We sell corner kitchen cabinets whose blind end is out of reach from the door. We need a pull-out basket unit that brings everything stored in there out to the user.

1. One unit must fit both our cabinets: 864 or 914 mm clear width, each 570 mm deep and 600 mm high inside. Sides and floor are 18 mm board. The back is thin, except for an upright batten 80 mm wide at each end. Fix only to sides, floor and battens.
2. The opening is the right-hand 360 mm of the front. The door weighs 4 kg, has no hinges of its own and travels with the unit. It opens to the right.
3. Moving the door must be all the user does. Whatever is stored in the blind end must travel at least 300 mm towards the opening.
4. At least 0.5 m² of shelf, with 180 mm clear above every shelf. Shelves lift out without tools for washing. Packets overhang, so keep 20 mm between shelves that pass each other.
5. It carries 25 kg in all, and withstands a 250 N push on the fully open door.
6. No more than 50 N at the door to work it, fully loaded. It stays shut by itself.
7. Damp kitchen air, wet crockery, 5 to 40 °C, 30,000 openings.
8. At most 18 kg, so that one courier can carry it. One fitter installs it with a screwdriver.
9. 3,000 a year, at no more than €150 each in parts and labour. The maker is a small wire and sheet-metal works, with €25,000 for tooling and no press line.

**Design reasoning**

**What the corner asks for**

The far edge of the opening lies 360 mm from the right side panel, and the load is 25 kg plus a 4 kg door. I share the load by shelf area: 7.5 kg on each large basket and 5 kg on each small one. The hard case is the open door, where the weight hangs far out and somebody may lean on it.

**1. Two baskets on the door, two behind**

Half-moon shelves on a post at the opening's edge can have a radius of 360 mm at most. Two tiers give 2 × ½π × 0.36² = 0.41 m², which is too little. A third tier would make up the area, but the user would still have to draw the shelves out by hand after opening the door.

I choose a front frame that carries the door and two baskets of 435 × 255 mm, and a rear carriage with two of 450 × 380 mm. Together they give 0.56 m². The door is pulled straight out, then swung right, and the swing fetches the carriage.

**2. How far out before it may swing**

The pivot stands 13 mm from the right side panel, so the opening's far edge is 347 mm to its left. The front baskets reach 336 mm to its left. After a 416 mm pull their rear end is about level with the pivot, and the corner swings on a circle of about 336 mm. Swung after only 300 mm, that corner would be 116 mm further back, on a 357 mm circle, and would hit the cabinet.

A follower roller therefore runs in a straight track under the top guide until the frame is nearly out. The track then flares, so an early swing draws the frame on out. A 50 N sideways pull puts about 125 N on the roller where the flare begins. I design track and bracket for 200 N.

**3. Two steps of travel**

Two bought linear guides, 495 mm long, give 366 mm with the 120 mm slider wholly inside its rail. The front frame then rolls 50 mm further on four rollers. Taking all 416 mm on the guides would need rails 50 mm longer, whose tails would reach into the depth of the rear frame when shut.

With the frame out, load, door and own weight make about 60 N m, or 30 N m per guide against a rating of 80. Someone leaning on the open door with 250 N adds 250 × 0.49 = 123 N m and makes it 92 per guide. A sideways push puts 61 N m across each guide instead, on top of the 30, and 61 / 80 + 30 / 80 = 1.14 is over the limit of 1 too. So guides are needed whose ratings cover these moments and the weight and push on them at once, at a higher price. Which guide does so within this one's 35 × 15 mm, and with its detent, is still to be worked out: a deeper one would shift the post and its pivot. The runner plate is one closed frame of 2.5 mm S355, so both guides share the load. Its window saves about 2 kg.

**4. A post that turns in the side frame**

The guides sit on a 60 × 25 × 2 mm S355 tube, welded to a single 12 mm rod. The rod's two ends are the pivots, so they are in line. They turn in brass bushes 488 mm apart between mid-bores. The side frame passes the overturning moment to the cabinet side.

A 250 N sideways push on the open door's edge acts 459 mm from the pivot. A steel finger at the post's foot meets a fixed arm 52 mm from the pivot, so it takes 250 × 459 / 52 = 2.2 kN. They meet 26.5 mm below the post: 2,200 × 26.5 / 400 mm³ = 146 MPa, under the 235 MPa yield of S235.

**5. Making 70° of swing move the carriage 354 mm**

On a 131 mm crank, one straight link about 590 mm long could move the carriage some 310 mm, but it would finish nearly square to the rails. Against 35 N of drag it would then pull with about 165 N, almost all of it pressing the guide wheels forward. I keep the crank and add a bent lever with arms of 106 and 389 mm, whose link stays within 27° of the rails. A rocker from an anchor plate holds the bend, and a 246 mm link joins the tip to the carriage. All of it lies flat under the baskets.

The loaded carriage drags with about 35 N. Over the swing that is 35 × 0.354 / 1.22 rad = 10 N m, or 22 N at the door. The start of the swing is hardest, at an estimated 32 N.

**6. The carriage rolls on folded rails**

Two more linear guides would carry it, but they are among the dearest bought parts. The price aim decides for 2 mm folded rails and six moulded acetal wheels. Two wheels carry the weight. Four run inside the rails and take the tipping: 148 N × 200 / 465 = 64 N from the load.

For the wider cabinet, the left end plate slides out 48 mm along slots in the rails, so its screws still meet the batten. The link then takes another hole in the carriage's lug. The rails' left screws and the link's pivot have cross recesses, since hex sockets would ask the fitter for 3 and 4 mm keys.

**7. Baskets that come off**

They are 304 stainless, for wet crockery and washing. Rims are 5 mm wire; floor wires are 2.5 mm at 19 mm pitch. With 74 N spread evenly over 19 wires, a large basket's floor wire sees at most 3.9 × 445 / 8 / 1.53 mm³ = 142 MPa, even with no help from the cross wire under it. Drawn 304 wire yields at 500 or more, but the weld at the cross wire can anneal it to 205. A heavy pan on a few wires is to be tested. The top rail's ends are hooks that drop into slots in the uprights, so a basket lifts up and out.

**8. Staying shut**

A 25 N magnet holds the front frame to the runner, and the guides' detents hold the runner.

**How the works makes it**

- Rails, plates, levers and lugs: laser cut, then bent on the brake where needed. This needs one thickness per piece and no press tools. Top and bottom guides are turret punched, for their ribs.
- Uprights and cross members: stock tube, sawn square, then milled or drilled.
- Basket wires: CNC bent at one radius of 1.5 diameters, resistance welded, then polished.
- Frames: MIG welded in jigs, then powder coated. Threads and the pivot rod's ends are masked; plastics and rubber go on afterwards.
- Wheels and rollers: injection moulded acetal. At 21,000 and 12,000 a year they earn the only two moulds.
- Pivot screws: 36,000 a year, so cold headed, cross recess included, with rolled threads.
- Door arms and plates: laser cut and formed on a multi-slide.
- Bushes: turned brass, nickel plated.
- Bought: linear guides, 696 bearings, magnet, bumpers, buffers, washers, rivet nuts and standard screws.

**Order of assembly**

1. Weld and finish baskets and frames.
2. Fit the carriage's wheels, slide it onto the lower rail from the left end, lower the upper rail over it, place both end plates and screw on the left one.
3. Slip the bushes onto the pivot rod, slide the post into the side frame, and screw the bushes fast.
4. Join side frame and rear frame at the rails' right-hand screws.
5. Connect lever, rocker and link.
6. Screw the guides to the post, then the runner, with front frame and rollers already on it, to the guides.
7. Fit the door plates and hang the baskets.

In the cabinet, a driver reaches the top guide's two side screws under its low skirt and through an 8 mm hole.

**Check against the brief**

1. Cabinet: met on nominal sizes. The unit is 848 mm wide (896 let out), 569.5 deep and 529 high. Depth has only 0.5 mm to spare, so the fit in carcasses with normal tolerances is to be tested. The batten screws sit 36 to 54 mm from the side panels.
2. Opening: met, 349 mm. Door carried, opening right: met.
3. Door movement alone: met. Rear travel: met, 354 mm.
4. Shelf area: met, 0.56 m². Height: met, 204 mm or more. In the top slots, the upper small basket would have only 105 mm under a door arm, over a 12 mm strip at its door end. It hangs two 50 mm slots lower, for 105 + 100 = 205 mm, and the lower one hangs 212 mm below it, which keeps 204 mm clear. Gap: met, 32 mm seen from above. Lift-out: met for the small baskets; the large ones are wider and deeper than the opening and must be tipped to pass it, which is to be tested.
5. 25 kg: to be tested; the sums above leave margin. 250 N push: missed by the guides, both downward and sideways; the finger holds by calculation; the rest of the path is to be tested.
6. Force: 32 N to swing is an estimate, and the detents' pull is unmeasured. Both, and staying shut, are to be tested.
7. 30,000 openings, damp and 5 to 40 °C: to be tested.
8. Mass: missed. It is about 20.5 kg by estimate, 2.5 kg over, for the sake of stiff steel frames. Would two parcels do, with the 4.8 kg of baskets in one and 15.7 kg in the other, or must lighter frames be worked out? One fitter: to be tested; the assembled unit can't pass the 360 mm opening, so it has to go in while the cabinet is still open. Screwdriver alone: met, for the wide cabinet too, where the rails' left screws and the link's pivot have cross recesses.
9. Price and tooling: not costed. Parts, labour and tools must be priced before release, with the stronger guides. The folded rails, flat linkage and only two moulds help to keep both low.

Weak spots that stay open:

- There is no damper, and the carriage's buffers are small, so a slammed swing ends hard. A damper or larger buffers must be worked out.
- Let out for the wide cabinet, the carriage stops short of its right-hand buffers, and the steel finger alone ends the swing. That cabinet needs right-hand buffers that reach 48 mm further.
- The lever's tip sags about 5.5 mm, which leaves under 1 mm between some linkage pieces. The gaps at the pivots' greatest play are still to be worked out; if they close, the tip needs a support.

The model that follows still has the weaker guides. Please don't release it before they are changed and the question about its mass is answered.

design.py (build123d, millimetres) builds the pieces and their assembly, and ends with product, the parts list, where each made piece names the folder of its shop programs. Its other words: bodies: what moves as one, the first standing still; joins: how the copies of a body hold; joints: a tree, each at 0 in the pose drawn; after: joints that move first; holds_by: the pair that keeps a setting, or hand, or load; stops: copies that meet at the end of a range; loops: pins that close a linkage; order: each copy with the way it comes from, and how far; show: about six seconds of the product at work; stands: false if it is held, hung or bolted down; mounted: what a wall, door or bench holds; carries: the load of its use; yearly: how many are made in a year; spec: the ratings, loads, sizes and flows of such a product. Part 1 of 2:

FILE: design.py
from math import acos, atan2, cos, degrees, hypot, radians, sqrt, tan

from build123d import *


# For a 900 cabinet, 570 deep inside. The unit opens to the right; one that opens to the left is built as its mirror image

# Stock, holes and play
SHEET, PLATE, THICK = 2, 3, 6
M4, M5, M6 = 4, 5, 6
CLEAR = {M4: 4.5, M5: 5.5, M6: 6.6}
SINK = {M4: 9, M5: 11.2}  # ISO 10642
WASHER = (5.3, 10, 1)  # ISO 7089 M5
STANDOFF_HOLE, CORNER = 7.1, 3
RIVET_NUT, RIVET_HEAD = (M5, 7, 11), 9  # bore, outside, length; the countersunk head
PLAY, TRACK_PLAY, DRAFT = 0.2, 0.5, 0.6
SIDES = (-1, 1)
UP = (Align.CENTER, Align.CENTER, Align.MIN)

# Baskets: length over the wire centres, depth overall, span of a side guard, number of floor wires
BASKET = {"Small": (430, 255, 187, 13), "Large": (445, 380, 305, 19)}
WIRE, WIRE_BEND = 5, 1.5  # the bends' radius, in diameters
GUARD_WIRE = {"Small": WIRE, "Large": 6}  # the side guards' rear legs carry the basket's overhang
FLOOR_WIRE, FLOOR_PITCH, FLOOR_DROP = 2.5, 19, 6
BUTT_GAP, SET_DOWN = 0.2, 0.04  # at the resistance welds
MID_RIM, TOP_RAIL, SIDE_GUARD, BACK_GUARD = 22, 63, 85, 53  # heights over the floor rim
GUARD_SETBACK, BACK_GUARD_SPAN = 26, 295
DIP, DIP_TOP, DIP_BOTTOM = 15, 280, 228
HOOK_Y, HOOK_DROP, HOOK_SEAT = 4.7, 17.5, 5  # the hook behind the tube's wall

# Tubes: width, depth, wall, corner radius
TUBE, TUBE_WALL = 20, 1.5
UPRIGHT_TUBE, RAIL_TUBE, CARRIAGE_TUBE = (TUBE, TUBE, TUBE_WALL, 2), (TUBE, 35, 1.2, 1.5), (TUBE, 12, 2, 2.5)
POST_TUBE, SWING_TUBE = (TUBE, 15, 1, 1.5), (60, 25, 2, 3)
UPRIGHT, SLOT_L, SLOT_W, SLOT_PITCH, FIRST_SLOT = 434, 25, 8, 50, 81
SLOTS = [side * (FIRST_SLOT + i * SLOT_PITCH) for side in SIDES for i in range(3)]
PAD, CAP_T = 19, 4
PAD_T = THICK

# Carriage
CARRIAGE_Z, BEAM_Z, BEAM_H = 271, 21, 40
BEAM_FOOT = 20
WHEEL_D, WHEEL_W, WHEEL_WEB, WHEEL_RECESS, HUB_L = 22, 7, 2.5, 17, 4.8
GUIDE_WHEEL_X, GUIDE_WHEEL_Y, TOP_WHEEL_Z, RUN_WHEEL_X = 160, 15, 488.5, 182
LUG_L, LUG_D, LUG_Y, LUG_PITCH = 116, 48, -30, 24
LUG_HOLES = [i * LUG_PITCH for i in (-2, -1, 0)]

# Rear frame
RAIL_L, RAIL_H, RAIL_LIP, RAIL_D = 829, 30, 9, WHEEL_D + 2 * (TRACK_PLAY + SHEET)
RAIL_SLOT, RAIL_SLOT_END, RAIL_SLOT_Z, RAIL_SCREW_X = 63, 4, 14, 58
LEFT, RIGHT, BACK = 20, 868, GUIDE_WHEEL_Y + RAIL_D / 2 + PAD_T + SHEET  # the frame's left end; the cabinet's side and back
END_W, END_H, END_FLANGE, END_FLANGE_H, WALL_HOLE_X, WALL_HOLE_PITCH = 65, 503, 34, 429, 36, 166
RAIL_SCREW_Z = END_H / 2 - 19
BUFFER_D, BUFFER_H, BUFFER_Y, BUFFER_Z = 10, 5, 12, 140
CORNER_LUG_L, CORNER_LUG_H, CORNER_LUG_Y = 61, 13, BACK - PAD_T - 2 * SHEET

# Side frame, about the pivot's axis
PIVOT = Vector(855, -508)
GUIDE_TOP, GUIDE_LEFT, GUIDE_RIGHT, GUIDE_FRONT, GUIDE_BACK = 526, -62, RIGHT - PIVOT.X, -16, 535
WALL_FLANGE, WALL_HOLES, WALL_HOLE_Z = 25, (28, 230), 20  # a driver reaches one under the low skirt and one through it
FLOOR_HOLES = (300, 470)
SKIRT, SKIRT_LOW, SKIRT_STEP, SKIRT_END = 29, 12, 58, 507
SKIRT_HOLES, SKIRT_SLOT = [(83, -11), (109, -11)], (96, -20, 40, 5)  # y, z, length, width
DRIVER_HOLE = 8  # passes a PZ2 driver or a 1/4 inch bit
NOTCH_X, NOTCH_W, NOTCH_D = -18, 10, 6
RIB_W, RIB_H, RIB_SPAN, RIB_X, RIB_Y = 3, 2, 49, -24.5, 252
RIBS = [(RIB_Y + side * y, side * angle) for side in SIDES for y, angle in ((38, 35), (98, 0), (176, -52), (241, 0))]
FLOOR_RIB = (RIB_X, 14, 90, 24)  # x, y, angle, length
SEAT_BACK, SEAT_EDGE, SEAT_ARM, RELIEF_Y, RELIEF_W = 37, 12, 10, 17, 3
POST_L, POST_Y = GUIDE_TOP - 4 * SHEET, (50, CORNER_LUG_Y - SHEET - TUBE / 2 - PIVOT.Y)
BUSH_D, BUSH_H, BUSH_CHAMFER, ROD_D = 18, 20, 0.5, 12
BUSH_DEPTH, BUSH_BORE, ROD_CHAMFER, END_PLAY = 12, ROD_D + PLAY, 1, 1
ROD_Z = SHEET + THICK + BUSH_H - BUSH_DEPTH
ROD_L = GUIDE_TOP - SHEET - BUSH_H + BUSH_DEPTH - END_PLAY - ROD_Z

# Front frame and runner, about the middle of the frame's face
FRONT_Z, FRONT_RAIL_Z, FRONT_HOLES, FRONT_HOLE_D, FRONT_HOLE_Z = 273, 183.5, (145, 193), 10, -6
FRONT_HALF = (BASKET["Small"][0] - TUBE) / 2  # to the uprights' inner faces
LIP_H, LIP_RISE = 10, 5  # the strip that stands behind the rollers
RUNNER_H, RUNNER_Y, RUNNER_Z, SPARE_HOLES, SPARE_EDGE = 80, 24.5, 178, (-114, -84), 9
RUNNER_T, RUNNER_BACK, TIE_W, TIE_FILLET, ROLLER_SET = 2.5, -235, 25, 8, 1.5
ROLLER_D, ROLLER_X = 20, (-137, 58)
ROLLER_Z = FRONT_RAIL_Z + (RAIL_TUBE[1] + ROLLER_D + PLAY) / 2
INNER_RING, OUTER_RING = (6, 8.9, 5), (9.2, 15, 5)  # bore, outside, width of bearing 696
LAND_D, SEAT_GRIP, SEAT_LEAD = 13.2, 0.15, 0.4  # the land between the two bearings, and their press fit
GLIDE, SHIM, SPACER = (10.5, 20, 2), (6.1, 9, 1), (6.1, 9, 6)  # bore, outside, length
BEARING_Z = [SPACER[2], 2 * SPACER[2] + INNER_RING[2]]
ROLLER_FOOT = RUNNER_Y - TUBE + PLAY
ROLLER_L = sum(BEARING_Z) + INNER_RING[2] - 2 * ROLLER_FOOT
SLIDE_Z, SLIDE_H, SLIDE_T, SLIDE_SCREWS, SLIDE_END = 153, 35, 13, (-95, 187), 220
SLIDE_BACK, SLIDE_STOP, SLIDER_L, SLIDER_T, SLIDER_THREAD, STROKE = 3, 3, 120, 15, 10, 366
SLIDE_TAIL = SLIDE_END - STROKE - SLIDER_L - SLIDE_STOP  # the slider stays wholly in its rail
BLOCK_L, BLOCK_H, BLOCK_T, BLOCK_SCREW_X, BLOCK_SCREW_Z = 64, 66, 8, 22, 25
BLOCK_TAIL, BLOCK_TAIL_H, SLIDER_SCREW_X = -83, 22, (-74, 24)  # behind the slider
SWING_POST_X, SWING_POST_Z, SWING_POST_L = -19, 32, 450
BLOCK_Y = RUNNER_Y + RUNNER_T + SLIDER_T
AXIS_X, AXIS_Y = -164, BLOCK_Y + BLOCK_T + SWING_TUBE[1] + ROD_D / 2

# The frame's further travel on the rollers, and its stops and catch inside the front rails
REACH, RAIL_NOTCH_L, RAIL_NOTCH_W, RAIL_NOTCH_R = 50, 76, 21, 6
STOP_L, STOP_H, STOP_T, STOP_Y = 21, 18, 4, 12
BUMPER_D, BUMPER_H, BUMPER_BARB, BARB_L = 16, 12, 5.7, 3
MAGNET = (M4, 18, 6)  # bore, outside, length
CUSHION = (CLEAR[M4], BUMPER_D, BUMPER_H - MAGNET[2])

# Cam follower and its track
FOLLOWER_X, FOLLOWER_Y, FOLLOWER_POST_D, FOLLOWER_POST = -43, -22, 10, 8
BRACKET_W, BRACKET_RISE, BRACKET_KNEE = 24, 11, 19
BRACKET_ANGLE, BRACKET_BEND = 60, 5  # S355 takes no tighter crank
BRACKET_LAP = 35  # behind the runner plate
TRACK_H, TRACK_END, TRACK_TAIL, FLARE_Y, FLARE_L, FLARE_ANGLE = 12, 428, 5, 130, 90, 13
TRACK_HALF = WHEEL_D / 2 + TRACK_PLAY + PLATE / 2
FOLLOWER_R, BRACKET_REACH = hypot(FOLLOWER_X, FOLLOWER_Y), AXIS_Y + FOLLOWER_Y - RUNNER_Y

# Door arms and plates
ARM_L, ARM_H, ARM_D, ARM_T, ARM_Y, ARM_SCREW_X = 130, 26, 22, 2, -4, 11
DOOR_T, DOOR_W, DOOR_PAD, DOOR_PITCH, DOOR_SLOT = 1.2, 20, 18, 31, (7.5, 4)
DOOR_POST, END_POST, DOOR_SET = 12, 6, 3  # the door can be set so far to either side
END_SCREW_OUT = (0, 7)
DOOR_VALLEY = ARM_T + DOOR_POST - DOOR_T
DOOR_START = TUBE - ARM_L + ARM_T + DOOR_SET
DOOR_SCREWS = [DOOR_START + (DOOR_PAD + DOOR_PITCH) / 2 + i * DOOR_PITCH for i in range(3)]

# Linkage
SWING = 31.5
FULL_SWING, OVERRUN = 70, 0.3  # to the carriage's buffers, and on to the swing's own stop
FINGER_W, FINGER_L, FINGER_Y, FINGER_Z = 20, 60, -25, 3
BAR_W, LEVER_SHORT, LEVER_LONG, LEVER_BEND, ROCKER, ROCKER_TAIL = 20, 106, 389, 48, 152, 12
LINK, CRANK_KNEE, CRANK_RAMP, LEVER_FILLET = 246, -36, 20, 20
CRANK_PIN, ANCHOR, ANCHOR_SCREWS = Vector(-47, -122), Vector(774, -385), [(28, -20), (28, 20)]
LINK_WASHER = (8.4, 24, 2)
LEVER_Z = BEAM_Z - THICK  # the carriage's lug too
ROCKER_Z, LINK_Z = LEVER_Z - LINK_WASHER[2] - PLATE, BEAM_Z + LINK_WASHER[2]  # the crank lies level with the link

# Pivot screw
HEAD_D, HEAD_H, HEAD_EDGE, RECESS, RECESS_DEPTH = 13, 2.8, 1.5, (4.5, 1), 2.5  # a cross recess
SHOULDER_D, SHOULDER_PLAY, THREAD_L, NECK_D, NECK_L = 8, 0.3, 6, 4, 0.9
SHOULDER_L = PLATE + LINK_WASHER[2] + SHOULDER_PLAY
PIVOT_HOLE = SHOULDER_D + PLAY


def folded(points, t, r=None):
    """Section of a bent sheet, from the corners of its middle line; the inside radius is t unless given."""
    start, *corners = map(Vector, points)
    with BuildSketch() as section:
        with BuildLine():
            for corner, after in zip(corners, corners[1:]):
                before, onward = (corner - start).normalized(), (after - corner).normalized()
                setback = ((r or t) + t / 2) * tan(radians(before.get_angle(onward)) / 2)
                leg = Line(start, corner - before * setback)
                start = corner + onward * setback
                TangentArc(leg @ 1, start, tangent=before)
            Line(start, corners[-1])
        trace(line_width=t)
    return section.sketch


def bent_wire(points, d=WIRE):
    with BuildPart() as part:
        with BuildLine() as path:
            FilletPolyline(*points, radius=WIRE_BEND * d)
        with BuildSketch(Plane(points[0], z_dir=Vector(points[1]) - Vector(points[0]))):
            Circle(d / 2)
        sweep(path=path.wire())
    return part.part


def rod(d, length, plane):
    with BuildPart(plane) as part:
        Cylinder(d / 2, length)
    return part.part


def tube(section, length, plane):
    w, h, wall, r = section
    with BuildPart() as part:
        with BuildSketch(plane):
            RectangleRounded(w, h, r)
            RectangleRounded(w - 2 * wall, h - 2 * wall, r - wall, mode=Mode.SUBTRACT)
        extrude(amount=length / 2, both=True)
    return part.part


def emboss(length):
    """A rib pressed up from z = 0, by the length of its top; walls at 45 degrees."""
    with BuildPart() as part:
        with BuildSketch():
            SlotOverall(length + 2 * RIB_H, RIB_W + 2 * RIB_H)
        extrude(amount=RIB_H, taper=45)
    return part.part


def rib_length(angle):
    return RIB_SPAN / cos(radians(angle))


def rim_path(size):
    length, depth = BASKET[size][:2]
    x, back, front = length / 2, -WIRE / 2, WIRE / 2 - depth
    return [(BUTT_GAP / 2, back, 0), (x, back, 0), (x, front, 0), (-x, front, 0), (-x, back, 0), (-BUTT_GAP / 2, back, 0)]


def top_rail_path(size):
    length, depth = BASKET[size][:2]
    x, front = length / 2, WIRE / 2 - depth
    half = [(x, HOOK_Y, -HOOK_DROP), (x, HOOK_Y, 0), (x, front, 0), (DIP_TOP / 2, front, 0), (DIP_BOTTOM / 2, front, -DIP)]
    return half + [(-x, y, z) for x, y, z in reversed(half)]


def guard_path(span, height):
    return [(-span / 2, 0, -WIRE / 2), (-span / 2, 0, height), (span / 2, 0, height), (span / 2, 0, -WIRE / 2)]


def floor_wire_path(size):
    x = (BASKET[size][0] + WIRE + FLOOR_WIRE) / 2 + PLAY
    return [(-x, 0, -FLOOR_DROP), (-x, 0, 0), (x, 0, 0), (x, 0, -FLOOR_DROP)]


def make_rim(size):
    """A closed rim, butt welded in the middle of its back."""
    return bent_wire(rim_path(size))


def make_top_rail(size):
    """Dipped in front; its ends are the basket's hooks."""
    return bent_wire(top_rail_path(size))


def make_side_guard(size):
    return bent_wire(guard_path(BASKET[size][2], SIDE_GUARD), GUARD_WIRE[size])


def make_back_guard():
    return bent_wire(guard_path(BACK_GUARD_SPAN, BACK_GUARD))


def make_cross_wire(size):
    return rod(WIRE, BASKET[size][1] - 2 * WIRE, Plane.XZ)


def make_floor_wire(size):
    """Its ends are turned down round the rim."""
    return bent_wire(floor_wire_path(size), FLOOR_WIRE)


def make_upright():
    with BuildPart() as part:
        add(tube(UPRIGHT_TUBE, UPRIGHT, Plane.XY))
        with BuildSketch(Plane.XZ.offset(TUBE / 2)):
            with Locations(*[(0, z) for z in SLOTS]):
                SlotOverall(SLOT_L, SLOT_W, rotation=90)
        extrude(amount=-TUBE_WALL, mode=Mode.SUBTRACT)
    return part.part


def make_pad():
    # A weld nut for a wheel or a rail
    with BuildPart() as part:
        with BuildSketch():
            RectangleRounded(PAD, PAD, 2)
            Circle(M5 / 2, mode=Mode.SUBTRACT)
        extrude(amount=PAD_T)
    return part.part


def make_tube_cap():
    """Closes the outer upright under a door arm."""
    with BuildPart() as part:
        with BuildSketch():
            RectangleRounded(PAD, PAD, 2)
        extrude(amount=CAP_T / 2, both=True)
    return part.part


def make_end_plate():
    m = SHEET / 2
    with BuildPart() as part:
        with BuildSketch():
            add(folded([(m, -END_FLANGE), (m, -m), (END_W, -m)], SHEET))
        extrude(amount=END_FLANGE_H / 2, both=True)
        with BuildSketch(Plane.XZ):
            with Locations((2 * SHEET + 1, 0)):
                Rectangle(END_W - 2 * SHEET - 1, END_H, align=(Align.MIN, Align.CENTER))
        extrude(amount=SHEET)
        with Locations(Plane.XZ):
            with Locations(*[(WALL_HOLE_X, i * WALL_HOLE_PITCH) for i in (-1, 0, 1)]):
                Hole(CLEAR[M5] / 2)  # for 4 x 16 wood screws
            with Locations((RAIL_SCREW_X, RAIL_SCREW_Z), (RAIL_SCREW_X, -RAIL_SCREW_Z)):
                Hole(CLEAR[M5] / 2)
    return part.part


def make_rear_rail():
    """An inverted J; in a wider cabinet the slot lets the left end plate out by one or two of the lug's pitches."""
    m, top = SHEET / 2, RAIL_H - RAIL_SLOT_Z
    with BuildPart() as part:
        with BuildSketch(Plane.YZ):
            add(folded([(-m, -RAIL_SLOT_Z), (-m, top - m), (m - RAIL_D, top - m), (m - RAIL_D, top - RAIL_LIP)], SHEET))
        extrude(amount=RAIL_L / 2, both=True)
        with BuildSketch(Plane.XZ):
            with Locations((RAIL_SLOT_END + (RAIL_SLOT - RAIL_L) / 2, 0)):
                SlotOverall(RAIL_SLOT, CLEAR[M5])
            with Locations((RIGHT - RAIL_SCREW_X - LEFT - RAIL_L / 2, 0)):
                Circle(CLEAR[M5] / 2)
        extrude(amount=SHEET, mode=Mode.SUBTRACT)
    return part.part


def make_carriage_tube():
    with BuildPart() as part:
        add(tube(CARRIAGE_TUBE, BASKET["Large"][0] - TUBE, Plane.YZ))
        with Locations(*[(side * GUIDE_WHEEL_X, GUIDE_WHEEL_Y - TUBE / 2, CARRIAGE_TUBE[1] / 2) for side in SIDES]):
            Hole(CLEAR[M5] / 2, CARRIAGE_TUBE[2] + 1)
    return part.part


def make_carriage_beam():
    # Its foot reaches under the lower rail's lip and carries two guide wheels, tapped through with a pad under each
    m = PLATE / 2
    with BuildPart() as part:
        with BuildSketch(Plane.YZ):
            add(folded([(-m, BEAM_H), (-m, m), (BEAM_FOOT, m)], PLATE))
        extrude(amount=(BASKET["Large"][0] + TUBE) / 2, both=True)
        with Locations((-GUIDE_WHEEL_X, GUIDE_WHEEL_Y), (GUIDE_WHEEL_X, GUIDE_WHEEL_Y)):
            Hole(M5 / 2)
        with Locations(Plane.XZ):
            with Locations(*[(side * RUN_WHEEL_X, RUN_WHEEL_Z - BEAM_Z) for side in SIDES]):
                Hole(CLEAR[M5] / 2)
    return part.part


def make_link_lug():
    """The link takes the second or third hole where the left end plate is let out, so that the carriage still meets its buffers."""
    edge = BAR_W / 2
    with BuildPart() as part:
        with BuildSketch():
            Polygon((-LUG_L / 2, -edge), (edge, -edge), (LUG_L / 2, LUG_D - edge), (-LUG_L / 2, LUG_D - edge), align=None)  # cut back under the link
            fillet(vertices(), CORNER)
            with Locations(*[(x, 0) for x in LUG_HOLES]):
                Circle(M5 / 2, mode=Mode.SUBTRACT)
        extrude(amount=THICK)
    return part.part


def make_wheel():
    """Running wheel, guide wheel and cam follower; the screw's head lies in the recess, on the hub."""
    with BuildPart() as part:
        with BuildSketch():
            Circle(WHEEL_D / 2)
        extrude(amount=WHEEL_W, taper=DRAFT)
        with BuildSketch(Plane.XY.offset(WHEEL_W)):
            Circle(WHEEL_RECESS / 2)
        extrude(amount=WHEEL_WEB - WHEEL_W, taper=2, mode=Mode.SUBTRACT)
        with BuildSketch(Plane.XY.offset(WHEEL_WEB)):
            Circle(HEAD_D / 2)
        extrude(amount=HUB_L - WHEEL_WEB, taper=2)
        fillet(part.edges().filter_by(GeomType.CIRCLE).group_by(Axis.Z)[1], 0.7)
        Hole(PIVOT_HOLE / 2)
    return part.part


def make_roller():
    """Tyre pressed onto two ball bearings, with a land between them; the rail's lip runs on its back face, at z = 0."""
    seat = (OUTER_RING[1] - SEAT_GRIP) / 2
    with BuildPart() as part:
        with BuildSketch():
            Circle(ROLLER_D / 2)
        extrude(amount=ROLLER_L, taper=DRAFT)
        fillet(part.edges().sort_by(Axis.Z)[-1], 1)
        with BuildSketch(Plane.XY.offset(ROLLER_L / 2)) as bore:
            Circle(LAND_D / 2)
        for side in SIDES:
            extrude(bore.sketch, amount=side * ROLLER_L, taper=-1, mode=Mode.SUBTRACT)
            with BuildSketch(Plane.XY.offset((ROLLER_L + side * (SPACER[2] - PLAY)) / 2)):
                Circle(seat)
            extrude(amount=side * ROLLER_L, mode=Mode.SUBTRACT)
        mouths = part.edges().filter_by(GeomType.CIRCLE).filter_by(lambda e: abs(e.radius - seat) < 0.01).sort_by(Axis.Z)
        chamfer([mouths[0], mouths[-1]], SEAT_LEAD)
    return part.part


def make_pivot_screw():
    """The shoulder seats at z = 0, over a relief at the thread's end."""
    with BuildPart() as part:
        Cylinder(SHOULDER_D / 2, SHOULDER_L, align=UP)
        with Locations((0, 0, SHOULDER_L)):
            Cylinder(HEAD_D / 2, HEAD_H, align=UP)
        fillet(part.edges().sort_by(Axis.Z)[-1], HEAD_EDGE)
        with Locations((0, 0, -THREAD_L)):
            Cylinder(NECK_D / 2, THREAD_L, align=UP)
            Cylinder(M5 / 2, THREAD_L - NECK_L, align=UP)
        with Locations((0, 0, SHOULDER_L + HEAD_H)):
            for angle in (0, 90):
                Box(*RECESS, 2 * RECESS_DEPTH, rotation=(0, 0, angle), mode=Mode.SUBTRACT)
    return part.part

def make_top_guide():
    m = SHEET / 2
    with BuildPart() as part:
        with BuildSketch(Plane.XZ.offset(-GUIDE_FRONT)):
            add(folded([(GUIDE_LEFT + m, -SKIRT), (GUIDE_LEFT + m, -m), (GUIDE_RIGHT - m, -m), (GUIDE_RIGHT - m, -WALL_FLANGE)], SHEET))
        extrude(amount=GUIDE_FRONT - GUIDE_BACK)
        with Locations((GUIDE_LEFT, SKIRT_END, 0)):  # clears the rear rail
            Box(2 * SHEET + 1, GUIDE_BACK, SKIRT, align=(Align.MIN, Align.MIN, Align.MAX), mode=Mode.SUBTRACT)
        with BuildSketch(Plane.YZ.offset(GUIDE_LEFT)):
            with Locations((SKIRT_STEP, -SKIRT_LOW)):  # lets the follower's bracket out
                Rectangle(SKIRT_STEP - GUIDE_FRONT, SKIRT, align=Align.MAX)
            with Locations(*SKIRT_HOLES):
                Circle(CLEAR[M4] / 2)
            with Locations((WALL_HOLES[1], -WALL_HOLE_Z)):
                Circle(DRIVER_HOLE / 2)
            with Locations(SKIRT_SLOT[:2]):
                Rectangle(*SKIRT_SLOT[2:])
        extrude(amount=SHEET, mode=Mode.SUBTRACT)
        with BuildSketch(Plane.YZ.offset(GUIDE_RIGHT)):
            with Locations(*[(y, -WALL_HOLE_Z) for y in WALL_HOLES]):
                Circle(CLEAR[M4] / 2)  # for 4 x 16 wood screws
        extrude(amount=-SHEET, mode=Mode.SUBTRACT)
        with Locations((NOTCH_X, GUIDE_FRONT)):
            Box(NOTCH_W, 2 * NOTCH_D, 2 * SHEET, mode=Mode.SUBTRACT)
        Hole(CLEAR[M5] / 2)
        for y, angle in RIBS:
            form = Pos(RIB_X, y) * Rot(Z=angle) * emboss(rib_length(angle))
            add(form)
            add(Pos(Z=-SHEET) * form, mode=Mode.SUBTRACT)
    return part.part


def make_bottom_guide():
    m, start = SHEET / 2, RELIEF_Y + RELIEF_W
    with BuildPart() as part:
        with BuildSketch(Plane.XZ.offset(-start)):
            add(folded([(GUIDE_LEFT, m), (GUIDE_RIGHT - m, m), (GUIDE_RIGHT - m, WALL_FLANGE)], SHEET))
        extrude(amount=start - GUIDE_BACK)
        with BuildSketch():
            with Locations((GUIDE_LEFT, GUIDE_FRONT)):
                Rectangle(GUIDE_RIGHT - GUIDE_LEFT, start - GUIDE_FRONT, align=Align.MIN)
            with Locations((GUIDE_RIGHT, start)):
                Rectangle(2 * SHEET + 1, RELIEF_W, align=Align.MAX, mode=Mode.SUBTRACT)
        extrude(amount=SHEET)
        with BuildSketch(Plane.YZ.offset(GUIDE_RIGHT)):
            with Locations(*[(y, WALL_HOLE_Z) for y in WALL_HOLES]):
                Circle(CLEAR[M4] / 2)  # for 4 x 16 wood screws
        extrude(amount=-SHEET, mode=Mode.SUBTRACT)
        x, y, angle, length = FLOOR_RIB
        form = Pos(x, y) * Rot(Z=angle) * emboss(length)
        add(Pos(Z=SHEET) * form)
        add(form, mode=Mode.SUBTRACT)
        Hole(SEAT_EDGE / 2)  # lets the seat's screw in
        with Locations(*[(RIB_X, y) for y in FLOOR_HOLES], *[ANCHOR - PIVOT + Vector(p) for p in ANCHOR_SCREWS]):
            Hole(CLEAR[M4] / 2)  # for wood screws into the floor
    return part.part


def make_bush_seat():
    # Carries the lower bush; its arm stops the swing, so that a push on the open door spares the linkage
    rear, front = SWING_POST_X - SWING_TUBE[0] / 2, GUIDE_FRONT + 1
    heel, toe = [Vector(x, FINGER_Y).rotate(Axis.Z, FULL_SWING + OVERRUN - 90) for x in (rear + CORNER, rear - THICK - 1)]
    with BuildPart() as part:
        with BuildSketch():
            Polygon((BUSH_D / 2, front), (BUSH_D / 2, SEAT_BACK), (-SEAT_EDGE, SEAT_BACK), (-SEAT_EDGE, front + SEAT_ARM), heel, toe, (toe.X, front), align=None)
            fillet(vertices(), 2)
        extrude(amount=THICK)
        with Locations(Plane.XY.reverse()):
            CounterSinkHole(CLEAR[M5] / 2, SINK[M5] / 2, counter_sink_angle=90)
    return part.part


def make_stop_finger():
    # Meets the bush seat's arm when open, and the front side post one degree past shut
    with BuildPart() as part:
        Box(THICK, FINGER_W, FINGER_L)
    return part.part


def make_corner_lug():
    # Ties the side frame to the rear frame, under a rail's right-hand screw
    with BuildPart() as part:
        with BuildSketch():
            with Locations(((CORNER_LUG_L - CORNER_LUG_H) / 2, 0)):
                RectangleRounded(CORNER_LUG_L, CORNER_LUG_H, 2)
            Circle(CLEAR[M6] / 2, mode=Mode.SUBTRACT)
        extrude(amount=SHEET)
    return part.part


def track_path(side):
    """The wall's x, its straight run, its bends as radius and angle, and its tail."""
    if side == "outer":
        return FOLLOWER_Y - TRACK_HALF, TRACK_END - FLARE_Y, [(TRACK_HALF, -FLARE_ANGLE)], FLARE_L
    turn = degrees(acos(-FOLLOWER_Y / FOLLOWER_R))
    return FOLLOWER_Y + TRACK_HALF, TRACK_END + FOLLOWER_X, [(TRACK_HALF, -turn), (FOLLOWER_R - TRACK_HALF, FULL_SWING)], TRACK_TAIL


def make_track(side):
    """Straight while the frame is pulled. The inner wall then goes round the pivot;
    the outer one flares out to the skirt, so that an early swing draws the frame on out."""
    x, run, bends, tail = track_path(side)
    with BuildPart() as part:
        with BuildSketch():
            with BuildLine():
                last = Line((x, TRACK_END), (x, TRACK_END - run))
                for radius, angle in bends:
                    last = JernArc(last @ 1, last % 1, radius, angle)
                Line(last @ 1, last @ 1 + (last % 1) * tail)
            trace(line_width=PLATE)
        extrude(amount=TRACK_H, dir=(0, 0, -1))
    return part.part


def make_side_post():
    return tube(POST_TUBE, POST_L, Plane.XY)


def make_bush():
    with BuildPart() as part:
        Cylinder(BUSH_D / 2, BUSH_H, align=UP)
        with Locations((0, 0, BUSH_H)):
            CounterBoreHole(M5 / 2, BUSH_BORE / 2, BUSH_DEPTH)
        chamfer(part.edges().filter_by(GeomType.CIRCLE).group_by(Axis.Z)[-1], BUSH_CHAMFER)
    return part.part


def make_pivot_rod():
    """Both pivot pins in one rod, so that they are in line."""
    with BuildPart() as part:
        Cylinder(ROD_D / 2, ROD_L, align=UP)
        chamfer(part.edges().filter_by(GeomType.CIRCLE), ROD_CHAMFER)
    return part.part


def swing_post_holes():
    middle = FRONT_Z - SWING_POST_Z - SWING_POST_L / 2
    return [(x, middle + side * SLIDE_Z + z) for side in SIDES for x, z in BLOCK_HOLES]


def make_swing_post():
    with BuildPart() as part:
        add(tube(SWING_TUBE, SWING_POST_L, Plane.XY))
        with Locations(Plane.XZ.offset(SWING_TUBE[1] / 2)):
            with Locations(*swing_post_holes()):
                CounterSinkHole(RIVET_NUT[1] / 2, RIVET_HEAD / 2, SWING_TUBE[2] + 1, 90)
    return part.part


def make_crank():
    """Closes the swing post's foot round the rod, and steps down to the lever behind the shut door's lower arm."""
    m, width = PLATE / 2, SWING_TUBE[0]
    high, low, toe = SWING_POST_Z - m, LINK_Z + m, CRANK_KNEE - CRANK_RAMP
    root, tip = toe - PLATE, CRANK_PIN.Y - BAR_W / 2
    with BuildPart() as part:
        with BuildSketch(Plane.YZ.offset(SWING_POST_X)):
            add(folded([(-ROD_D / 2, high), (CRANK_KNEE, high), (toe, low), (root, low)], PLATE))
        extrude(amount=width / 2, both=True)
        with BuildSketch(Plane.XY.offset(LINK_Z)):
            Polygon((0, root), (SWING_POST_X - width / 2, root), (CRANK_PIN.X - BAR_W / 2, tip), (CRANK_PIN.X + BAR_W / 2, tip), align=None)
            fillet(vertices().group_by(Axis.Y)[0], 7)
            with Locations(CRANK_PIN):
                Circle(PIVOT_HOLE / 2, mode=Mode.SUBTRACT)
        with BuildSketch(Plane.XY.offset(high - m)):
            SlotCenterPoint((0, -ROD_D / 2), (0, 0), BAR_W)
        extrude(amount=PLATE)
        Hole(BUSH_BORE / 2)
    return part.part


def make_slider_block():
    """Four screws hold it to the swing post; its tail reaches the slider's far end."""
    with BuildPart() as part:
        with BuildSketch(Plane.XZ):
            Rectangle(BLOCK_L, BLOCK_H)
            Rectangle(-BLOCK_TAIL, BLOCK_TAIL_H, align=(Align.MAX, Align.CENTER))
            fillet(vertices(), CORNER)
        extrude(amount=BLOCK_T / 2, both=True)
        for side, holes in ((1, BLOCK_HOLES), (-1, [(x, 0) for x in SLIDER_SCREW_X])):
            with Locations(*[Plane((x, -side * BLOCK_T / 2, z), z_dir=(0, -side, 0)) for x, z in holes]):
                CounterSinkHole(CLEAR[M5] / 2, SINK[M5] / 2, counter_sink_angle=90)
    return part.part


def make_runner_plate():
    """A closed frame: both slides share the load, and the rollers can't spread. The slots set the upper rollers down onto their rail."""
    length = SLIDE_END - RUNNER_BACK
    with BuildPart() as part:
        with BuildSketch(Plane.XZ):
            with Locations((RUNNER_BACK + length / 2, 0)):
                RectangleRounded(length, 2 * RUNNER_Z + RUNNER_H, CORNER)
                RectangleRounded(length - 2 * TIE_W, 2 * RUNNER_Z - RUNNER_H, TIE_FILLET, mode=Mode.SUBTRACT)  # its ends lie behind the uprights
            with Locations(*[(x, ROLLER_Z - ROLLER_SET / 2) for x in ROLLER_X]):
                SlotCenterToCenter(ROLLER_SET, CLEAR[M6], rotation=90, mode=Mode.SUBTRACT)
            with Locations(*[(x, -ROLLER_Z) for x in ROLLER_X]):
                Circle((M6 + PLAY) / 2, mode=Mode.SUBTRACT)
            with Locations(*[(x, side * (RUNNER_Z + RUNNER_H / 2 - SPARE_EDGE)) for x in SPARE_HOLES for side in SIDES]):
                Circle(CLEAR[M5] / 2, mode=Mode.SUBTRACT)
            with Locations(*[(x, side * SLIDE_Z) for x in SLIDE_SCREWS for side in SIDES]):
                Circle(CLEAR[M4] / 2, mode=Mode.SUBTRACT)
        extrude(amount=RUNNER_T / 2, both=True)
    return part.part


def make_stop_lug():
    # Reaches from the runner plate into a front rail, with a bumper or the magnet at z = 0
    with BuildPart() as part:
        with BuildSketch():
            with Locations((0, RUNNER_Y - STOP_Y)):
                Rectangle(STOP_H, STOP_L, align=(Align.CENTER, Align.MAX))
            fillet(vertices().group_by(Axis.Y)[0], CORNER)
            Circle(CLEAR[M4] / 2, mode=Mode.SUBTRACT)
        extrude(amount=-STOP_T)
    return part.part


def make_follower_bracket():
    m, slant = PLATE / 2, BRACKET_RISE / tan(radians(BRACKET_ANGLE))
    with BuildPart() as part:
        with BuildSketch(Plane.YZ):
            add(folded([(RUNNER_T + m, -BRACKET_LAP), (RUNNER_T + m, m), (BRACKET_KNEE, m), (BRACKET_KNEE + slant, m + BRACKET_RISE), (BRACKET_REACH + FOLLOWER_POST_D, m + BRACKET_RISE)], PLATE, BRACKET_BEND))
        extrude(amount=BRACKET_W / 2, both=True)
        fillet(part.edges().filter_by(Axis.Z).group_by(Axis.Y)[-1], 6)
        with Locations((0, BRACKET_REACH)):
            Hole(CLEAR[M5] / 2)
    return part.part


def make_follower_post():
    return ring(M5, FOLLOWER_POST_D, FOLLOWER_POST)


def make_front_rail(side):
    """The lower (-1) or upper (1) rail."""
    with BuildPart() as part:
        add(tube(RAIL_TUBE, 2 * FRONT_HALF, Plane.YZ))
        with BuildSketch(Plane.XZ.offset(-TUBE / 2)):
            with Locations((-FRONT_HALF, 0), (FRONT_HALF, 0)):
                RectangleRounded(2 * RAIL_NOTCH_L, RAIL_NOTCH_W, RAIL_NOTCH_R)  # lets the stop lugs in
        extrude(amount=TUBE / 2, mode=Mode.SUBTRACT)
        with Locations(Plane.XZ.offset(TUBE / 2)):
            with Locations(*[(x, side * FRONT_HOLE_Z) for x in FRONT_HOLES]):
                Hole(FRONT_HOLE_D / 2, TUBE / 2)
    return part.part


def make_rail_lip():
    # Runs between the rollers and the glide washers, and keeps the frame from tipping off the runner
    with BuildPart() as part:
        Box(2 * FRONT_HALF, SHEET, LIP_H)
    return part.part


def make_door_arm():
    """A tray that opens toward the door, along +x; the end screw draws the door plate along it, and three screws from behind lock it."""
    m, bend, far = ARM_T / 2, 2 * ARM_T, TUBE - ARM_L
    with BuildPart() as part:
        with BuildSketch(Plane.XZ.offset(bend - TUBE)):
            add(folded([(ARM_D, m - ARM_H / 2), (m, m - ARM_H / 2), (m, ARM_H / 2 - m), (ARM_D, ARM_H / 2 - m)], ARM_T))
        extrude(amount=ARM_L - 2 * bend)
        with BuildSketch():
            add(folded([(ARM_D, far + m), (m, far + m), (m, TUBE - m), (ARM_D, TUBE - m)], ARM_T))
        extrude(amount=ARM_H / 2 - bend, both=True)
        with Locations(*[(bend, far, side * (ARM_H / 2 - m)) for side in SIDES]):
            Box(ARM_D - bend, ARM_L, ARM_T, align=(Align.MIN, Align.MIN, Align.CENTER))
        with BuildSketch(Plane.XZ.offset(-far)):
            SlotCenterPoint((ARM_D, 0), (ARM_SCREW_X, 0), CLEAR[M5])
        extrude(amount=-ARM_T, mode=Mode.SUBTRACT)
        with BuildSketch(Plane.YZ):
            with Locations(*[(y, 0) for y in DOOR_SCREWS]):
                SlotCenterToCenter(2 * DOOR_SET, CLEAR[M4])
        extrude(amount=ARM_T, mode=Mode.SUBTRACT)
    return part.part


def make_door_plate():
    """Goes on the door first: four pads lie on it, and their slots take 3.5 mm wood screws and set its gaps."""
    m = DOOR_T / 2
    pads = [DOOR_START + i * DOOR_PITCH for i in range(4)]
    line = [p for y in pads for p in ((DOOR_VALLEY + m, y + m), (ARM_D - m, y + m), (ARM_D - m, y + DOOR_PAD - m), (DOOR_VALLEY + m, y + DOOR_PAD - m))]
    with BuildPart() as part:
        with BuildSketch():
            add(folded([(2 * ARM_T + 0.5, DOOR_START + m)] + line[1:], DOOR_T))
        extrude(amount=DOOR_W / 2, both=True)
        with BuildSketch(Plane.YZ.offset(ARM_D)):
            for y, angle in zip(pads, (90, 0, 0, 90)):
                with Locations((y + DOOR_PAD / 2, 0)):
                    RectangleRounded(*DOOR_SLOT, 0.8, rotation=angle)
            with Locations(*[(y, 0) for y in DOOR_SCREWS]):
                Circle(STANDOFF_HOLE / 2)
        extrude(amount=DOOR_VALLEY - ARM_D, mode=Mode.SUBTRACT)
        with BuildSketch(Plane.XZ.offset(-DOOR_START)):
            with Locations((ARM_SCREW_X, 0)):
                Circle(STANDOFF_HOLE / 2)
        extrude(amount=-DOOR_T, mode=Mode.SUBTRACT)
    return part.part


def flat_bar(length, tail=0):
    with BuildPart() as part:
        with BuildSketch():
            SlotCenterPoint(((length + tail) / 2, 0), (0, 0), BAR_W)
            with Locations((0, 0), (length, 0)):
                Circle(PIVOT_HOLE / 2, mode=Mode.SUBTRACT)
        extrude(amount=PLATE)
    return part.part


def make_lever():
    ends = [Vector(-LEVER_SHORT, 0), LEVER_TIP]
    with BuildPart() as part:
        with BuildSketch():
            for end in ends:
                SlotCenterPoint(end / 2, end, BAR_W)
            fillet(vertices().sort_by_distance((0, -BAR_W))[0], LEVER_FILLET)
            with Locations((0, 0), *ends):
                Circle(M5 / 2, mode=Mode.SUBTRACT)
        extrude(amount=THICK)
    return part.part


def make_rocker():
    return flat_bar(ROCKER, ROCKER_TAIL)


def make_link():
    return flat_bar(LINK)


def make_anchor_plate():
    x, y = ANCHOR_SCREWS[1]
    with BuildPart() as part:
        with BuildSketch():
            Polygon((-10, -10), (x + 8, -y - 12), (x + 8, y + 12), (-10, 10), align=None)
            fillet(vertices(), 6)
            Circle(M5 / 2, mode=Mode.SUBTRACT)
            with Locations(*ANCHOR_SCREWS):
                Circle(CLEAR[M4] / 2, mode=Mode.SUBTRACT)  # for 4 x 20 wood screws
        extrude(amount=THICK)
    return part.part


# Bought parts
def make_slide_rail():
    with BuildPart() as part:
        with BuildSketch(Plane.YZ.offset(SLIDE_TAIL)):
            Rectangle(SLIDE_T, SLIDE_H, align=(Align.MIN, Align.CENTER))
            fillet(vertices(), 2)
            with Locations((7, 0)):
                Rectangle(8, 31, mode=Mode.SUBTRACT)
            with Locations((SLIDE_T, 0)):
                Rectangle(8, 24, mode=Mode.SUBTRACT)
        extrude(amount=SLIDE_END - SLIDE_TAIL)
        with Locations((SLIDE_TAIL, SLIDE_BACK, 0)):  # pull-out stop
            Box(SLIDE_STOP, 8, 20, align=(Align.MIN, Align.MIN, Align.CENTER))
        with Locations(*[Plane((x, SLIDE_BACK, 0), z_dir=(0, 1, 0)) for x in SLIDE_SCREWS]):
            CounterSinkHole(CLEAR[M4] / 2, SINK[M4] / 2, counter_sink_angle=90)
    return part.part


def make_slider():
    with BuildPart() as part:
        with BuildSketch(Plane.YZ.offset(SLIDE_END - STROKE)):
            with Locations((7.2, 0)):
                Rectangle(7.4, 30.8)
            with Locations((SLIDER_T - 3, 0)):
                Rectangle(6, 23)
        extrude(amount=-SLIDER_L)
        with Locations(*[Plane((x, SLIDER_T, 0), z_dir=(0, 1, 0)) for x in SLIDER_HOLES]):
            Hole(M5 / 2, SLIDER_THREAD)
    return part.part


def make_slide_cap():
    with BuildPart() as part:
        with BuildSketch(Plane.YZ.offset(SLIDE_END)):
            RectangleRounded(SLIDE_T, SLIDE_H + 1, 3, align=(Align.MIN, Align.CENTER))
        extrude(amount=6)
    return part.part


def pan_screw(d, length, head, height, top):
    with BuildPart() as part:
        with BuildSketch(Plane.XZ):
            Polygon((0, -length), (d / 2, -length), (d / 2, 0), (head / 2, 0), (head / 2, height * (top / head) ** 2), (top / 2, height), (0, height), align=None)
        revolve(axis=Axis.Z)
        with Locations((0, 0, height)):
            for angle in (0, 90):
                Box(0.9 * d, 0.2 * d, height, rotation=(0, 0, angle), mode=Mode.SUBTRACT)
    return part.part


def countersunk_screw(d, length):
    with BuildPart() as part:
        with BuildSketch(Plane.XZ):
            Polygon((0, -length), (d / 2, -length), (d / 2, (d - SINK[d]) / 2), (SINK[d] / 2, 0), (0, 0), align=None)
        revolve(axis=Axis.Z)
        with BuildSketch():
            RegularPolygon(0.3 * d, 6, major_radius=False)
        extrude(amount=-0.4 * d, mode=Mode.SUBTRACT)
    return part.part


def button_screw(d, length, head, height):
    with BuildPart() as part:
        with BuildSketch(Plane.XZ):
            with BuildLine():
                Polyline((0.4 * d, height), (0, height), (0, -length), (d / 2, -length), (d / 2, 0), (head / 2, 0))
                RadiusArc((head / 2, 0), (0.4 * d, height), -d)
            make_face()
        revolve(axis=Axis.Z)
        with BuildSketch(Plane.XY.offset(height)):
            RegularPolygon((d - 2) / 2, 6, major_radius=False)
        extrude(amount=-0.6 * height, mode=Mode.SUBTRACT)
    return part.part


def ring(bore, outside, height):
    with BuildPart() as part:
        Cylinder(outside / 2, height, align=UP)
        Hole(bore / 2)
    return part.part


def lock_nut(d, flats, body, height):
    with BuildPart() as part:
        with BuildSketch():
            RegularPolygon(flats / 2, 6, major_radius=False)
        extrude(amount=body)
        Cylinder(0.45 * flats, height, align=UP)
        Hole(d / 2)
    return part.part


def make_buffer():
    with BuildPart() as part:
        Cone(4.2, BUFFER_D / 2, BUFFER_H, align=(Align.CENTER, Align.CENTER, Align.MAX))
    return part.part


def make_bumper():
    with BuildPart() as part:
        Cone(BUMPER_D / 2, BUMPER_D / 2 - 1, BUMPER_H, align=UP)
        with Locations(FLIP):
            Cylinder(CLEAR[M4] / 2, STOP_T, align=UP)
        with Locations(FLIP * Pos(Z=STOP_T)):
            Cone(BUMPER_BARB / 2, 1.5, BARB_L, align=UP)
    return part.part


def make_rivet_nut():
    bore, outside, length = RIVET_NUT
    with BuildPart() as part:
        Cylinder(outside / 2, length, align=UP)
        Cone(RIVET_HEAD / 2, outside / 2, (RIVET_HEAD - outside) / 2, align=UP)
        Hole(bore / 2)
    return part.part


def heading(a, b):
    return degrees(atan2(b.Y - a.Y, b.X - a.X))


def linkage(swing):
    """The crank's pin, the lever's bend and tip, and the carriage's pin at an angle of swing."""
    pin = PIVOT + CRANK_PIN.rotate(Axis.Z, swing - 90)
    span = (ANCHOR - pin).length
    angle = heading(pin, ANCHOR) + degrees(acos((span**2 + LEVER_SHORT**2 - ROCKER**2) / (2 * span * LEVER_SHORT)))
    bend = pin + Vector(LEVER_SHORT, 0).rotate(Axis.Z, angle)
    tip = bend + LEVER_TIP.rotate(Axis.Z, angle)
    return pin, bend, tip, Vector(tip.X - sqrt(LINK**2 - (tip.Y - LUG_Y) ** 2), LUG_Y)


# Places
LEVER_TIP = Vector(LEVER_LONG, 0).rotate(Axis.Z, -LEVER_BEND)
BLOCK_HOLES = [(x * BLOCK_SCREW_X, z * BLOCK_SCREW_Z) for z in SIDES for x in SIDES]
SLIDER_HOLES = [AXIS_X + SWING_POST_X + x for x in SLIDER_SCREW_X]
RAIL_Z = [END_H / 2 - RAIL_SCREW_Z, END_H / 2 + RAIL_SCREW_Z]

RUN_WHEEL_Z = RAIL_Z[0] + RAIL_H - RAIL_SLOT_Z + WHEEL_D / 2
PIN, BEND, TIP, LUG_PIN = linkage(SWING)
TO_X, TO_LEFT, TO_FRONT, TO_BACK, FLIP = Rot(Y=90), Rot(Y=-90), Rot(X=90), Rot(X=-90), Rot(X=180)
side_frame = Pos(PIVOT)
swing = side_frame * Rot(Z=SWING - 90)
front = swing * Pos(-AXIS_X, -AXIS_Y, FRONT_Z)
carriage = Pos(LUG_PIN.X - LUG_HOLES[0], 0)
hang = HOOK_SEAT - SLOT_L / 2 - TOP_RAIL
baskets = {"Small": [front * Pos(Z=SLOTS[i] + hang) for i in (1, 3)],
           "Large": [carriage * Pos(Z=CARRIAGE_Z + SLOTS[i] + hang) for i in (1, 3)]}
arms = [front * Pos(FRONT_HALF, ARM_Y, s * (UPRIGHT / 2 + CAP_T + ARM_H / 2)) for s in SIDES]
slides = [front * Pos(0, RUNNER_Y + RUNNER_T, s * SLIDE_Z) for s in SIDES]
blocks = [front * Pos(AXIS_X + SWING_POST_X, BLOCK_Y + BLOCK_T / 2, s * SLIDE_Z) for s in SIDES]
stops = [front * Pos(x, STOP_Y, s * FRONT_RAIL_Z) * turn for x, turn in ((REACH + BUMPER_H - FRONT_HALF, TO_LEFT), (FRONT_HALF - BUMPER_H, TO_X)) for s in SIDES]
axles = [front * Pos(x, RUNNER_Y, s * ROLLER_Z) * TO_FRONT for s in SIDES for x in ROLLER_X]
bracket = front * Pos(AXIS_X + FOLLOWER_X, RUNNER_Y, RUNNER_Z + RUNNER_H / 2)
follower = bracket * Pos(0, BRACKET_REACH, BRACKET_RISE + PLATE)
wheels = [*[carriage * Pos(s * RUN_WHEEL_X, PAD_T, RUN_WHEEL_Z) * TO_BACK for s in SIDES],
          *[carriage * Pos(s * GUIDE_WHEEL_X, GUIDE_WHEEL_Y, z) for z in (BEAM_Z + PLATE, TOP_WHEEL_Z) for s in SIDES],
          follower * Pos(Z=FOLLOWER_POST)]
pivots = [Pos(ANCHOR) * Pos(Z=SHEET + THICK), Pos(BEND) * Pos(Z=LEVER_Z) * FLIP, *[Pos(p) * Pos(Z=BEAM_Z) for p in (PIN, TIP, LUG_PIN)]]
rail_pads = [Pos(x, BACK - SHEET, z) * TO_FRONT for x in (LEFT + RAIL_SCREW_X, RIGHT - RAIL_SCREW_X) for z in RAIL_Z]
wheel_pads = [w * Pos(Z=-PAD_T - foot) for w, foot in zip(wheels, (0, 0, PLATE, PLATE, 0, 0))]
post_x = GUIDE_RIGHT - SHEET - POST_TUBE[1] / 2


def rims(size):
    return [b * Pos(Z=z) for b in baskets[size] for z in (0, MID_RIM)]


def side_guards(size):
    length, _, span, _ = BASKET[size]
    return [b * Pos(s * (length - WIRE - GUARD_WIRE[size]) / 2, -GUARD_SETBACK - span / 2) * Rot(Z=90) for b in baskets[size] for s in SIDES]


def floor_wires(size):
    _, depth, _, count = BASKET[size]
    return [b * Pos(0, (i - (count - 1) / 2) * FLOOR_PITCH - depth / 2, (WIRE + FLOOR_WIRE) / 2 - SET_DOWN) for b in baskets[size] for i in range(count)]


def copies(piece, places):
    return [place * piece for place in places]


if __name__ == "__main__":
    assembly = Compound(children=[
        *copies(make_end_plate(), [Pos(LEFT, BACK, END_H / 2), Pos(RIGHT, BACK, END_H / 2) * Rot(Y=180)]),  # End plate
        *copies(make_rear_rail(), [Pos(LEFT + RAIL_L / 2, BACK - SHEET - PAD_T, z) for z in RAIL_Z]),  # Rear rail
        *copies(ring(*WASHER), [p * Pos(Z=PAD_T + SHEET) for p in rail_pads[:2]]),  # Rail washer
        *copies(make_corner_lug(), [p * Pos(Z=PAD_T + SHEET) for p in rail_pads[2:]]),  # Corner lug
        *copies(pan_screw(M5, 10, 9.5, 3.7, 5.7), [p * Pos(Z=PAD_T + SHEET + WASHER[2]) for p in rail_pads[:2]]),  # Left rail screw
        *copies(button_screw(M5, 10, 9.5, 2.75), [p * Pos(Z=PAD_T + 2 * SHEET) for p in rail_pads[2:]]),  # Right rail screw
        *copies(make_buffer(), [Pos(x, BUFFER_Y, END_H / 2 + s * BUFFER_Z) * turn for x, turn in ((LEFT + SHEET, TO_LEFT), (RIGHT - SHEET - POST_TUBE[1], TO_X)) for s in SIDES]),  # Buffer
        *copies(make_upright(), [p * Pos(s * BASKET[size][0] / 2, TUBE / 2) for p, size in ((carriage * Pos(Z=CARRIAGE_Z), "Large"), (front, "Small")) for s in SIDES]),  # Upright
        carriage * Pos(0, TUBE / 2, TOP_WHEEL_Z - PAD_T - CARRIAGE_TUBE[1] / 2) * make_carriage_tube(),  # Carriage tube-1
        carriage * Pos(Z=BEAM_Z) * make_carriage_beam(),  # Carriage beam-1
        carriage * Pos(0, LUG_Y, LEVER_Z) * make_link_lug(),  # Link lug-1
        *copies(make_pad(), wheel_pads + rail_pads),  # Pad
        *copies(make_wheel(), [w * Pos(Z=PLAY / 2) for w in wheels]),  # Wheel
        *copies(make_pivot_screw(), wheels + pivots),  # Pivot screw, thread lock
        side_frame * make_bottom_guide(),  # Bottom guide-1
        side_frame * Pos(Z=GUIDE_TOP) * make_top_guide(),  # Top guide-1
        *copies(make_side_post(), [side_frame * Pos(post_x, y, GUIDE_TOP / 2) * Rot(Z=90) for y in POST_Y]),  # Side post
        side_frame * Pos(Z=GUIDE_TOP - SHEET) * make_track("inner"),  # Inner track-1
        side_frame * Pos(Z=GUIDE_TOP - SHEET) * make_track("outer"),  # Outer track-1
        side_frame * Pos(Z=SHEET) * make_bush_seat(),  # Bush seat-1
        *copies(make_bush(), [side_frame * Pos(Z=SHEET + THICK), side_frame * Pos(Z=GUIDE_TOP - SHEET) * FLIP]),  # Bush
        side_frame * Pos(Z=SHEET) * FLIP * countersunk_screw(M5, 12),  # Seat screw, thread lock-1
        side_frame * Pos(Z=GUIDE_TOP) * button_screw(M5, 8, 9.5, 2.75),  # Bush screw, thread lock-1
        swing * Pos(Z=ROD_Z) * make_pivot_rod(),  # Pivot rod-1
        swing * Pos(SWING_POST_X, -(SWING_TUBE[1] + ROD_D) / 2, SWING_POST_Z + SWING_POST_L / 2) * make_swing_post(),  # Swing post-1
        swing * make_crank(),  # Crank-1
        swing * Pos(SWING_POST_X - (SWING_TUBE[0] + THICK) / 2, FINGER_Y + FINGER_W / 2, FINGER_Z + FINGER_L / 2) * make_stop_finger(),  # Stop finger-1
        *copies(make_rivet_nut(), [b * Pos(x, BLOCK_T / 2, z) * TO_BACK for b in blocks for x, z in BLOCK_HOLES]),  # Rivet nut
        *copies(make_slider_block(), blocks),  # Slider block
        *copies(countersunk_screw(M5, 16), [b * Pos(x, BLOCK_T / 2) * TO_BACK for b in blocks for x in SLIDER_SCREW_X]),  # Slider screw, thread lock
        *copies(countersunk_screw(M5, 20), [b * Pos(x, -BLOCK_T / 2, z) * TO_FRONT for b in blocks for x, z in BLOCK_HOLES]),  # Block screw, thread lock
        *copies(make_slider(), slides),  # Slider
        *copies(make_slide_rail(), slides),  # Slide rail
        *copies(make_slide_cap(), slides),  # Slide cap
        *copies(countersunk_screw(M4, 12), [p * Pos(x, SLIDE_BACK) * TO_BACK for p in slides for x in SLIDE_SCREWS]),  # Slide screw
        *copies(lock_nut(M4, 7, 3.2, 5), [p * Pos(x, -RUNNER_T) * TO_FRONT for p in slides for x in SLIDE_SCREWS]),  # Slide nut
        front * Pos(Y=RUNNER_Y + RUNNER_T / 2) * make_runner_plate(),  # Runner plate-1
        *copies(make_stop_lug(), stops),  # Stop lug
        *copies(make_bumper(), stops[:3]),  # Bumper
        stops[3] * ring(*CUSHION),  # Cushion-1
        stops[3] * Pos(Z=CUSHION[2]) * ring(*MAGNET),  # Magnet-1
        stops[3] * Pos(Z=-STOP_T) * FLIP * button_screw(M4, 14, 7.6, 2.2),  # Magnet screw, thread lock-1
        bracket * make_follower_bracket(),  # Follower bracket-1
        follower * make_follower_post(),  # Follower post-1
        *copies(ring(*GLIDE), axles),  # Glide washer
        *copies(ring(*SHIM), [a * Pos(Z=BEARING_Z[1] + INNER_RING[2]) for a in axles]),  # Shim
        *copies(ring(*INNER_RING), [a * Pos(Z=z) for z in BEARING_Z for a in axles]),  # Inner ring
        *copies(ring(*OUTER_RING), [a * Pos(Z=z) for z in BEARING_Z for a in axles]),  # Outer ring
        *copies(ring(*SPACER), [a * Pos(Z=z - SPACER[2]) for z in BEARING_Z for a in axles]),  # Spacer
        *copies(make_roller(), [a * Pos(Z=ROLLER_FOOT) for a in axles]),  # Roller
        *copies(button_screw(M6, 35, 10.5, 3.3), [a * Pos(Z=BEARING_Z[1] + INNER_RING[2] + SHIM[2]) for a in axles]),  # Axle screw
        *copies(lock_nut(M6, 10, 5.2, 7), [a * Pos(Z=-RUNNER_T) * FLIP for a in axles]),  # Axle nut
        front * Pos(0, TUBE / 2, -FRONT_RAIL_Z) * make_front_rail(-1),  # Lower front rail-1
        front * Pos(0, TUBE / 2, FRONT_RAIL_Z) * make_front_rail(1),  # Upper front rail-1
        *copies(make_rail_lip(), [front * Pos(0, TUBE + SHEET / 2, s * (FRONT_RAIL_Z + (RAIL_TUBE[1] - LIP_H) / 2 + LIP_RISE)) for s in SIDES]),  # Rail lip
        *copies(make_tube_cap(), [front * Pos(BASKET["Small"][0] / 2, TUBE / 2, s * (UPRIGHT + CAP_T) / 2) for s in SIDES]),  # Tube cap
        *copies(make_door_arm(), arms),  # Door arm
        *copies(ring(M4, STANDOFF_HOLE, DOOR_POST), [a * Pos(ARM_T + DOOR_POST, y) * TO_LEFT for a in arms for y in DOOR_SCREWS]),  # Door post
        *copies(make_door_plate(), arms),  # Door plate
        *copies(pan_screw(M4, 10, 8, 3.1, 4.9), [a * Pos(Y=y) * TO_LEFT for a in arms for y in DOOR_SCREWS]),  # Door screw
        *copies(ring(M5, STANDOFF_HOLE, END_POST), [a * Pos(ARM_SCREW_X, DOOR_START) * TO_BACK for a in arms]),  # End post
        *copies(pan_screw(M5, 16, 9.5, 3.7, 5.7), [a * Pos(ARM_SCREW_X, TUBE - ARM_L - out) * TO_FRONT for a, out in zip(arms, END_SCREW_OUT)]),  # End screw
        Pos(ANCHOR.X, ANCHOR.Y, SHEET) * make_anchor_plate(),  # Anchor plate-1
        Pos(ANCHOR.X, ANCHOR.Y, ROCKER_Z) * Rot(Z=heading(ANCHOR, BEND)) * make_rocker(),  # Rocker-1
        Pos(BEND.X, BEND.Y, LEVER_Z) * Rot(Z=heading(PIN, BEND)) * make_lever(),  # Lever-1
        Pos(TIP.X, TIP.Y, LINK_Z) * Rot(Z=heading(TIP, LUG_PIN)) * make_link(),  # Link-1
